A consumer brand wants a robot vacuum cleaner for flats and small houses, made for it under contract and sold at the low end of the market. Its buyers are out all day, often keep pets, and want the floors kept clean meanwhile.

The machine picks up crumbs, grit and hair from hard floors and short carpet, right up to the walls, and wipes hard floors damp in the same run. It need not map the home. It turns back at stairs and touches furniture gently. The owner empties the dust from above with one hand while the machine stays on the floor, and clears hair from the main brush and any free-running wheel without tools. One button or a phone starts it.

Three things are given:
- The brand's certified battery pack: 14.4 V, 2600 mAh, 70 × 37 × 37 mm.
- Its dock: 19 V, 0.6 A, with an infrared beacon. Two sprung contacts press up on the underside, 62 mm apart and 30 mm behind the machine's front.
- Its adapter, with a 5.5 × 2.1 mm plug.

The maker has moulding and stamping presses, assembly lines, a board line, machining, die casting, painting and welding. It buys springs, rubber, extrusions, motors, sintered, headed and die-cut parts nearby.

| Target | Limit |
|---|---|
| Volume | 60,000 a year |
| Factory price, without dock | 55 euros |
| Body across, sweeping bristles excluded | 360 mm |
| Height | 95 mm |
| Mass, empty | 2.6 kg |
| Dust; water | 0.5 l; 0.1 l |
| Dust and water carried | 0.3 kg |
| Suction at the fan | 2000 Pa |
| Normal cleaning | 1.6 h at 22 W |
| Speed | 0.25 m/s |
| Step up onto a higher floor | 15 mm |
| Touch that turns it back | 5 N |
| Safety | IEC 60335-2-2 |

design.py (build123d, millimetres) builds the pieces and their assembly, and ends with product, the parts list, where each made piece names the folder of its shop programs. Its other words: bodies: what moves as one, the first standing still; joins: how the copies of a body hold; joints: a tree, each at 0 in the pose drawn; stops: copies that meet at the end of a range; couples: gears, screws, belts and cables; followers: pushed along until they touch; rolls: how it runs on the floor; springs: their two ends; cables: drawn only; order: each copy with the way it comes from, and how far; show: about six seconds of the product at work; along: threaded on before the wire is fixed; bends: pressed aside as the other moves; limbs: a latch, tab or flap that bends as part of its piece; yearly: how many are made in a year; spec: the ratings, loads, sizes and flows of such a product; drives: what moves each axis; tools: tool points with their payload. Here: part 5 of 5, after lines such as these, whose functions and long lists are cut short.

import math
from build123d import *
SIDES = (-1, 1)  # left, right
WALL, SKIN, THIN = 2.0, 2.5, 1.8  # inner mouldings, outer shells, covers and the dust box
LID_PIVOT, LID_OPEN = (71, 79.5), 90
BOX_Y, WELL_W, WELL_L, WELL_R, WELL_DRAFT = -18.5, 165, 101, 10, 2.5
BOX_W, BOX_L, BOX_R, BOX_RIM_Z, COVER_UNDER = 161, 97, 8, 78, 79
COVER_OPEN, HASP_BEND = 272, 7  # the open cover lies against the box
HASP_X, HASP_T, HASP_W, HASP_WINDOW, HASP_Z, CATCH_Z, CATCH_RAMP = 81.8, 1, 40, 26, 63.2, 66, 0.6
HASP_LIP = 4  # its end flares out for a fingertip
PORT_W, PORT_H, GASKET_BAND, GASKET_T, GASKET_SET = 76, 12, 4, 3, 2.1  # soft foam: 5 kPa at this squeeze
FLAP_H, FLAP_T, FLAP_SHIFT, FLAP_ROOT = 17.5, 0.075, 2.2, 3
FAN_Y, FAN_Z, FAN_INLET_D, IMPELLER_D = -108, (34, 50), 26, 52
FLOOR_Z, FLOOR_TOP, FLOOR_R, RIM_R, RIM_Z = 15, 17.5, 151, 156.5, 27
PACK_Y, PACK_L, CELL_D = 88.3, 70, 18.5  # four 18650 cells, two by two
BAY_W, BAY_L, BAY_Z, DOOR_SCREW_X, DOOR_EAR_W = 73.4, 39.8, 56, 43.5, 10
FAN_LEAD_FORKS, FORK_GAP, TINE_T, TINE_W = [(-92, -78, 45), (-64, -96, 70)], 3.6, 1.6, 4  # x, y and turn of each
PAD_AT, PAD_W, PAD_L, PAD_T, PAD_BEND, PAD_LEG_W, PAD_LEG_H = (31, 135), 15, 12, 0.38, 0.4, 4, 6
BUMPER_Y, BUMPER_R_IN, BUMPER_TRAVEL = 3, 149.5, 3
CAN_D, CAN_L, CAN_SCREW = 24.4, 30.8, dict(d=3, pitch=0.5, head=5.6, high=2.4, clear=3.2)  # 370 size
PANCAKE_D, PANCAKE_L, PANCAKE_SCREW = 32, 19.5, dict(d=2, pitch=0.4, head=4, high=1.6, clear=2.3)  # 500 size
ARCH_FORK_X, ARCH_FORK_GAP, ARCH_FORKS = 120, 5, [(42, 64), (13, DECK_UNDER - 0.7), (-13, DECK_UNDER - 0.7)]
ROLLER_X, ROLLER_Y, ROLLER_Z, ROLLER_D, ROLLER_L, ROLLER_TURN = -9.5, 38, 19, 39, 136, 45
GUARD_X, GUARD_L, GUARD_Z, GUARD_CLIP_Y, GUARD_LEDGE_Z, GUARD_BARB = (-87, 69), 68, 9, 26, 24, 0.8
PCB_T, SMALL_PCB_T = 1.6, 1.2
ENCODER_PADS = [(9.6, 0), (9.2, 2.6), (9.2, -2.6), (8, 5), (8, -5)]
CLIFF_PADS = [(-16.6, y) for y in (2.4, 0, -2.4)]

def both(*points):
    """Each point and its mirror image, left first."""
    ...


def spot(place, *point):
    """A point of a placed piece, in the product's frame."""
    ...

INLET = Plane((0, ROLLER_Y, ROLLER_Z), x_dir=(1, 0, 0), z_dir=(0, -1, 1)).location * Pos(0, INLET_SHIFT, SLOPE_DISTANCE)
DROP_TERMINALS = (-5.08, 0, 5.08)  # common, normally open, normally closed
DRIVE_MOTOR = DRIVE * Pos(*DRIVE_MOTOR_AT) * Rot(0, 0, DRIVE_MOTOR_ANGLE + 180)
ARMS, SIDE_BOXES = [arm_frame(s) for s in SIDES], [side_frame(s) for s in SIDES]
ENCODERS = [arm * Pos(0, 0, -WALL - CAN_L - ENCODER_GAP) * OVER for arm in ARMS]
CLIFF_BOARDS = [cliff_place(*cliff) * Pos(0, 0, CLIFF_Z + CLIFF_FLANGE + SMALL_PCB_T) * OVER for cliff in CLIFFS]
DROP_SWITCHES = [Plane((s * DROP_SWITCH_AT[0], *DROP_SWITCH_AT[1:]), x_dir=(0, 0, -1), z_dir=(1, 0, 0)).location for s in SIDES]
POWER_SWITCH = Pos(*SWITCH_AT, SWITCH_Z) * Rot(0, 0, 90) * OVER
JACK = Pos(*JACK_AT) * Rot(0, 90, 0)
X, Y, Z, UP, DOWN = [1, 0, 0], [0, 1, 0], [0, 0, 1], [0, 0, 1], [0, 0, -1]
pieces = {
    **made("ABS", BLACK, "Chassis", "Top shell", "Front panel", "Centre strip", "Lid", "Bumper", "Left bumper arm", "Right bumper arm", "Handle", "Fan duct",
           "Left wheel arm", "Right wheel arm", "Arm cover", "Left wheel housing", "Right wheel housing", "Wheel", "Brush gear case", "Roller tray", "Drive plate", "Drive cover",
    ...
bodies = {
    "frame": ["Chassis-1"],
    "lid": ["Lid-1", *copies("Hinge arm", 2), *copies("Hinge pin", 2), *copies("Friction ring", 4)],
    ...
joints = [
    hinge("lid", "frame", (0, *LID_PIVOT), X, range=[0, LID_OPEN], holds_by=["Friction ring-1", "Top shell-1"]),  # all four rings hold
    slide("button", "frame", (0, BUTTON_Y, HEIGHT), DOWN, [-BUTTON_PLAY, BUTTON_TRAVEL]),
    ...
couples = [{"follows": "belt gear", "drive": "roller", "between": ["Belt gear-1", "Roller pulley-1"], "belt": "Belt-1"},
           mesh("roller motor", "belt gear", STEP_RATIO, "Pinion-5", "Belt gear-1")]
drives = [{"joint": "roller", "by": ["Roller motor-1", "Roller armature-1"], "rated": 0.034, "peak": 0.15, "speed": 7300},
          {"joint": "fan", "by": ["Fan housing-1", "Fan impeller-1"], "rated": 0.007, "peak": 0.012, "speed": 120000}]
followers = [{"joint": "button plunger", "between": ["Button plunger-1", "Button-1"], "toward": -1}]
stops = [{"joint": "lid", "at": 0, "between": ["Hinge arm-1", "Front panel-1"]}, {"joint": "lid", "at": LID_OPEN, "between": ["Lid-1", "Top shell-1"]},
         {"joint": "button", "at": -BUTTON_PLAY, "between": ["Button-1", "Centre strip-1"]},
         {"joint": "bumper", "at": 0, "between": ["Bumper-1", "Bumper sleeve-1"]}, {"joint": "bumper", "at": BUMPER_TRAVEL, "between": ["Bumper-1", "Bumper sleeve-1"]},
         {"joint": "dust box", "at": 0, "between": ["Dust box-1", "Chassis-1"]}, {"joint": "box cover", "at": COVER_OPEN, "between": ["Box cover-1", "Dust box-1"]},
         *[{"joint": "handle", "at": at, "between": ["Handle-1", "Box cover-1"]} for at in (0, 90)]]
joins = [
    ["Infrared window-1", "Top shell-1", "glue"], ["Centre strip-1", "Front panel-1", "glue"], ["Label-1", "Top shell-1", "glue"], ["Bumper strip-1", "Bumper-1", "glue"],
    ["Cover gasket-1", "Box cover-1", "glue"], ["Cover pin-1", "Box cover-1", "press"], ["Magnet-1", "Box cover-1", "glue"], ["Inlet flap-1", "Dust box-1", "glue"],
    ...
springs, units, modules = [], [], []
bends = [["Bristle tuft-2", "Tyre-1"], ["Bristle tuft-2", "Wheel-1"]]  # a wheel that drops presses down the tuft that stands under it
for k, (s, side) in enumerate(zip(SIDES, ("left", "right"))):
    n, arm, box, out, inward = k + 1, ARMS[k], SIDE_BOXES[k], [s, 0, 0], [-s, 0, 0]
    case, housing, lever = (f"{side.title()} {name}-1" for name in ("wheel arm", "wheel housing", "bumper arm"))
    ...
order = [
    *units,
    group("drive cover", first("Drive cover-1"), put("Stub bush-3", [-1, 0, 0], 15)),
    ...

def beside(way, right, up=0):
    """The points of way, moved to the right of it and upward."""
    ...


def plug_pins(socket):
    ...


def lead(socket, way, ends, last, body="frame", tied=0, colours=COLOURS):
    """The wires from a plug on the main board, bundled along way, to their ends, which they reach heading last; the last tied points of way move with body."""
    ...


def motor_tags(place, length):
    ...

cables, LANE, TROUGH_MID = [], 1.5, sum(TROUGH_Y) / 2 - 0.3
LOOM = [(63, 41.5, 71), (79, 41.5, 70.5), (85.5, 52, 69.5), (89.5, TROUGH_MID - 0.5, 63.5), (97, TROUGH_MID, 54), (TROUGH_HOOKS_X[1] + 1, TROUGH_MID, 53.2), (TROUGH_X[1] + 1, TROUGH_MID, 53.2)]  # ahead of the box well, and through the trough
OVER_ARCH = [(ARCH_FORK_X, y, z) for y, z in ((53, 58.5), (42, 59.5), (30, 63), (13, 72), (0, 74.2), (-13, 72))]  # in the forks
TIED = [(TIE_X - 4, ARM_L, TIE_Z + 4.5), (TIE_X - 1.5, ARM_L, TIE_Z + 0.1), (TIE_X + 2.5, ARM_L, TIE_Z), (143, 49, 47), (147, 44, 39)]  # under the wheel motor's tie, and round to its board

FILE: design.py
for k, (s, side) in enumerate(zip(SIDES, ("left", "right"))):
    mirrored = lambda *points: [(s * x, y, z) for x, y, z in points]
    loom = lambda row, tier: mirrored(*beside(LOOM, LANE * row, LANE * tier))
    arch = lambda row: mirrored(*beside(OVER_ARCH, row * ARCH_FORK_GAP / 4))
    cables += lead(f"{side} wheel", loom(-1, -1) + mirrored((123, 62, 52.5), (126, 56, 56), (127, 51.5, 56), *TIED), [spot(ENCODERS[k], *at, SMALL_PCB_T) for at in ENCODER_PADS], [-s, 0, 0], f"{side} arm", len(TIED))
    cables += lead(f"{side} drop", mirrored((62, 38, 75), (78, 36.5, 75), (87, 29, 75), (91, 19, 71), (91.3, 18, 65)), [spot(DROP_SWITCHES[k], x, -5, 0) for x in DROP_TERMINALS[::2]], Y)
    cables += lead(f"{side} cliff", mirrored((58.6, 66, 70), (58.4, 58, 67.6), (58.6, 50, 68)) + loom(1, -1) + mirrored((120, 54, 55), (120, 42, 56), (124, 36, 57), (133, 30, 56), (141, 8, 42)),
                   [spot(CLIFF_BOARDS[k + 1], *at, 0) for at in CLIFF_PADS], DOWN)
    cables += lead(f"{side} brush", mirrored((64, 84, 72), (67, 87, 61)), motor_tags(SIDE_BOXES[k], PANCAKE_L)[::s], [-0.5 * s, 0.87, 0])  # the left motor is poled the other way: the brushes turn opposed
    if s < 0:
        cables += lead("switch", loom(-1, 1) + arch(-1) + mirrored((127, -22, 69), (137, -24, 56)), [spot(POWER_SWITCH, x, y, -16.5) for x in (0, 5) for y in (-0.6, 0.6)], DOWN, colours=["red"] * 4)
        cables += lead("fan", [(-32, 37, 75), (-50, 37, 75)] + loom(1, 1) + arch(1) + [(-117, -28, 65), (-110, -50, 45), (-99, -70, 28), *[(x, y, 26) for x, y, _ in FAN_LEAD_FORKS], (-38, -98.5, 25)],
                       [(-13, FAN_Y + 7.5, 22.5 + 1.5 * i) for i in range(4)], [0.87, -0.5, 0])
    else:
        cables += lead("jack", loom(-1, 1) + arch(-1) + mirrored((127, -22, 69), (133, -26, 58), (132, -22, 43)), [spot(JACK, 0, y, -13) for y in (-1.6, 1.6)], X)
cables += lead("roller", [(18, 35.6, 72), (18.5, 35.6, 63), (20, 42, 55), (26, 56, 47)], motor_tags(DRIVE_MOTOR, CAN_L), X)
# The battery's lead is 100 long and lies folded in the pack's groove: the pack comes right out and aside before it is unplugged
FOLD = [(-12, -3.2), (-27, -3.2), (-30.5, 0), (-27, 3.2), (-10, 3.8), (10, 3.8), (23, 1)]
cables += lead("battery", [(x, PACK_Y + y, BAY_Z - 1.8) for x, y in FOLD], [(32, PACK_Y + y, FLOOR_Z + WALL + 2 * CELL_D - 3) for y in (-2.4, -1.2, 0, 1.2, 2.4)], [1, 0, -0.8],
               colours=("red", "red", "black", "black", "yellow"))
cables += lead("pads", [(-17, 117, 72), (-12, 121, 56), (-4, 131, 40)], [(x, y + PAD_L / 2 - 2.2, FLOOR_TOP + PAD_T) for x, y in both(PAD_AT)], DOWN)
cables += lead("front cliff", [(-14, 117, 72), (-14, 124, 56), (-16, 143, 42)], [spot(CLIFF_BOARDS[0], *at, 0) for at in CLIFF_PADS], DOWN)
# The top shell's two leads have a plug at each end, and go into its boards after it is screwed down
cables += lead("button", [(16, 117, 72), (14, 118, 58), (10, 120, 50), (3, 121.5, 54)], plug_pins("button board"), UP)
cables += lead("sensors", [(45, 117, 72), (42, 119, 58), (40, 128, 48), (30, 135, 44), (12, 134, 43), (2, 133, 47)], plug_pins("sensor board"), UP)


def cleaning(turns, **more):
    return {"left brush": 360 * turns, "right brush": 360 * turns, "roller": 1080 * turns, "fan": 2160 * turns, **more}


product = {
    "name": "Robot vacuum cleaner, 320 mm, with side brushes, roller and mop",
    "yearly": 60000,
    "pieces": pieces, "bodies": bodies, "joins": joins, "joints": joints, "stops": stops, "couples": couples, "followers": followers, "drives": drives,
    "springs": springs, "bends": bends, "cables": cables, "order": order,
    "limbs": [
        {"name": "hasp", "of": "Box cover-1", "box": [[-HASP_X - HASP_LIP - 1, BOX_Y - HASP_W, HASP_Z - 1], [-HASP_X + 0.5, BOX_Y + HASP_W, COVER_UNDER - 0.5]],
         "at": [-HASP_X - HASP_T / 2, BOX_Y, COVER_UNDER], "axis": Y, "range": [0, HASP_BEND]},
        {"name": "flap", "of": "Inlet flap-1", "box": [[-PORT_W, -FLAP_H, -1], [PORT_W, FLAP_H / 2 - FLAP_ROOT, 2]], "at": spot(INLET, 0, FLAP_SHIFT + FLAP_H / 2 - FLAP_ROOT, THIN + FLAP_T), "axis": [-1, 0, 0], "range": [0, 45]}],
    "rolls": {"along": Y, "wheels": [["left wheel", "Tyre-1"], ["right wheel", "Tyre-2"], ["caster wheel", "Caster wheel-1"]]},
    "tools": [{"on": "Dust box-1", "at": [0, BOX_Y, 40], "payload_kg": 0.3}],
    "show": [{"move": {"handle": 90}, "seconds": 0.4}, {"move": {"dust box": 70}, "seconds": 0.7}, {"move": {"dust box": 0}, "seconds": 0.6}, {"move": {"handle": 0}, "seconds": 0.3},
             {"move": {"lid": LID_OPEN}, "seconds": 0.8}, {"move": cleaning(3, roll=350), "seconds": 2, "steady": True},
             {"move": {"bumper": BUMPER_TRAVEL}, "seconds": 0.2}, {"move": cleaning(6, roll=150, bumper=0, caster=180), "seconds": 1.6, "steady": True}],
    "spec": {"grams": 2300, "volts": 14.4, "watts": 22, "run_hours": 1.6,
             "flows": [{"of": "air", "in": [0, ROLLER_Y - 15, GUARD_Z + 4], "out": [22, FAN_Y - 38, sum(FAN_Z) / 2], "open": {"flap": 45}, "bore": 5}]},
}
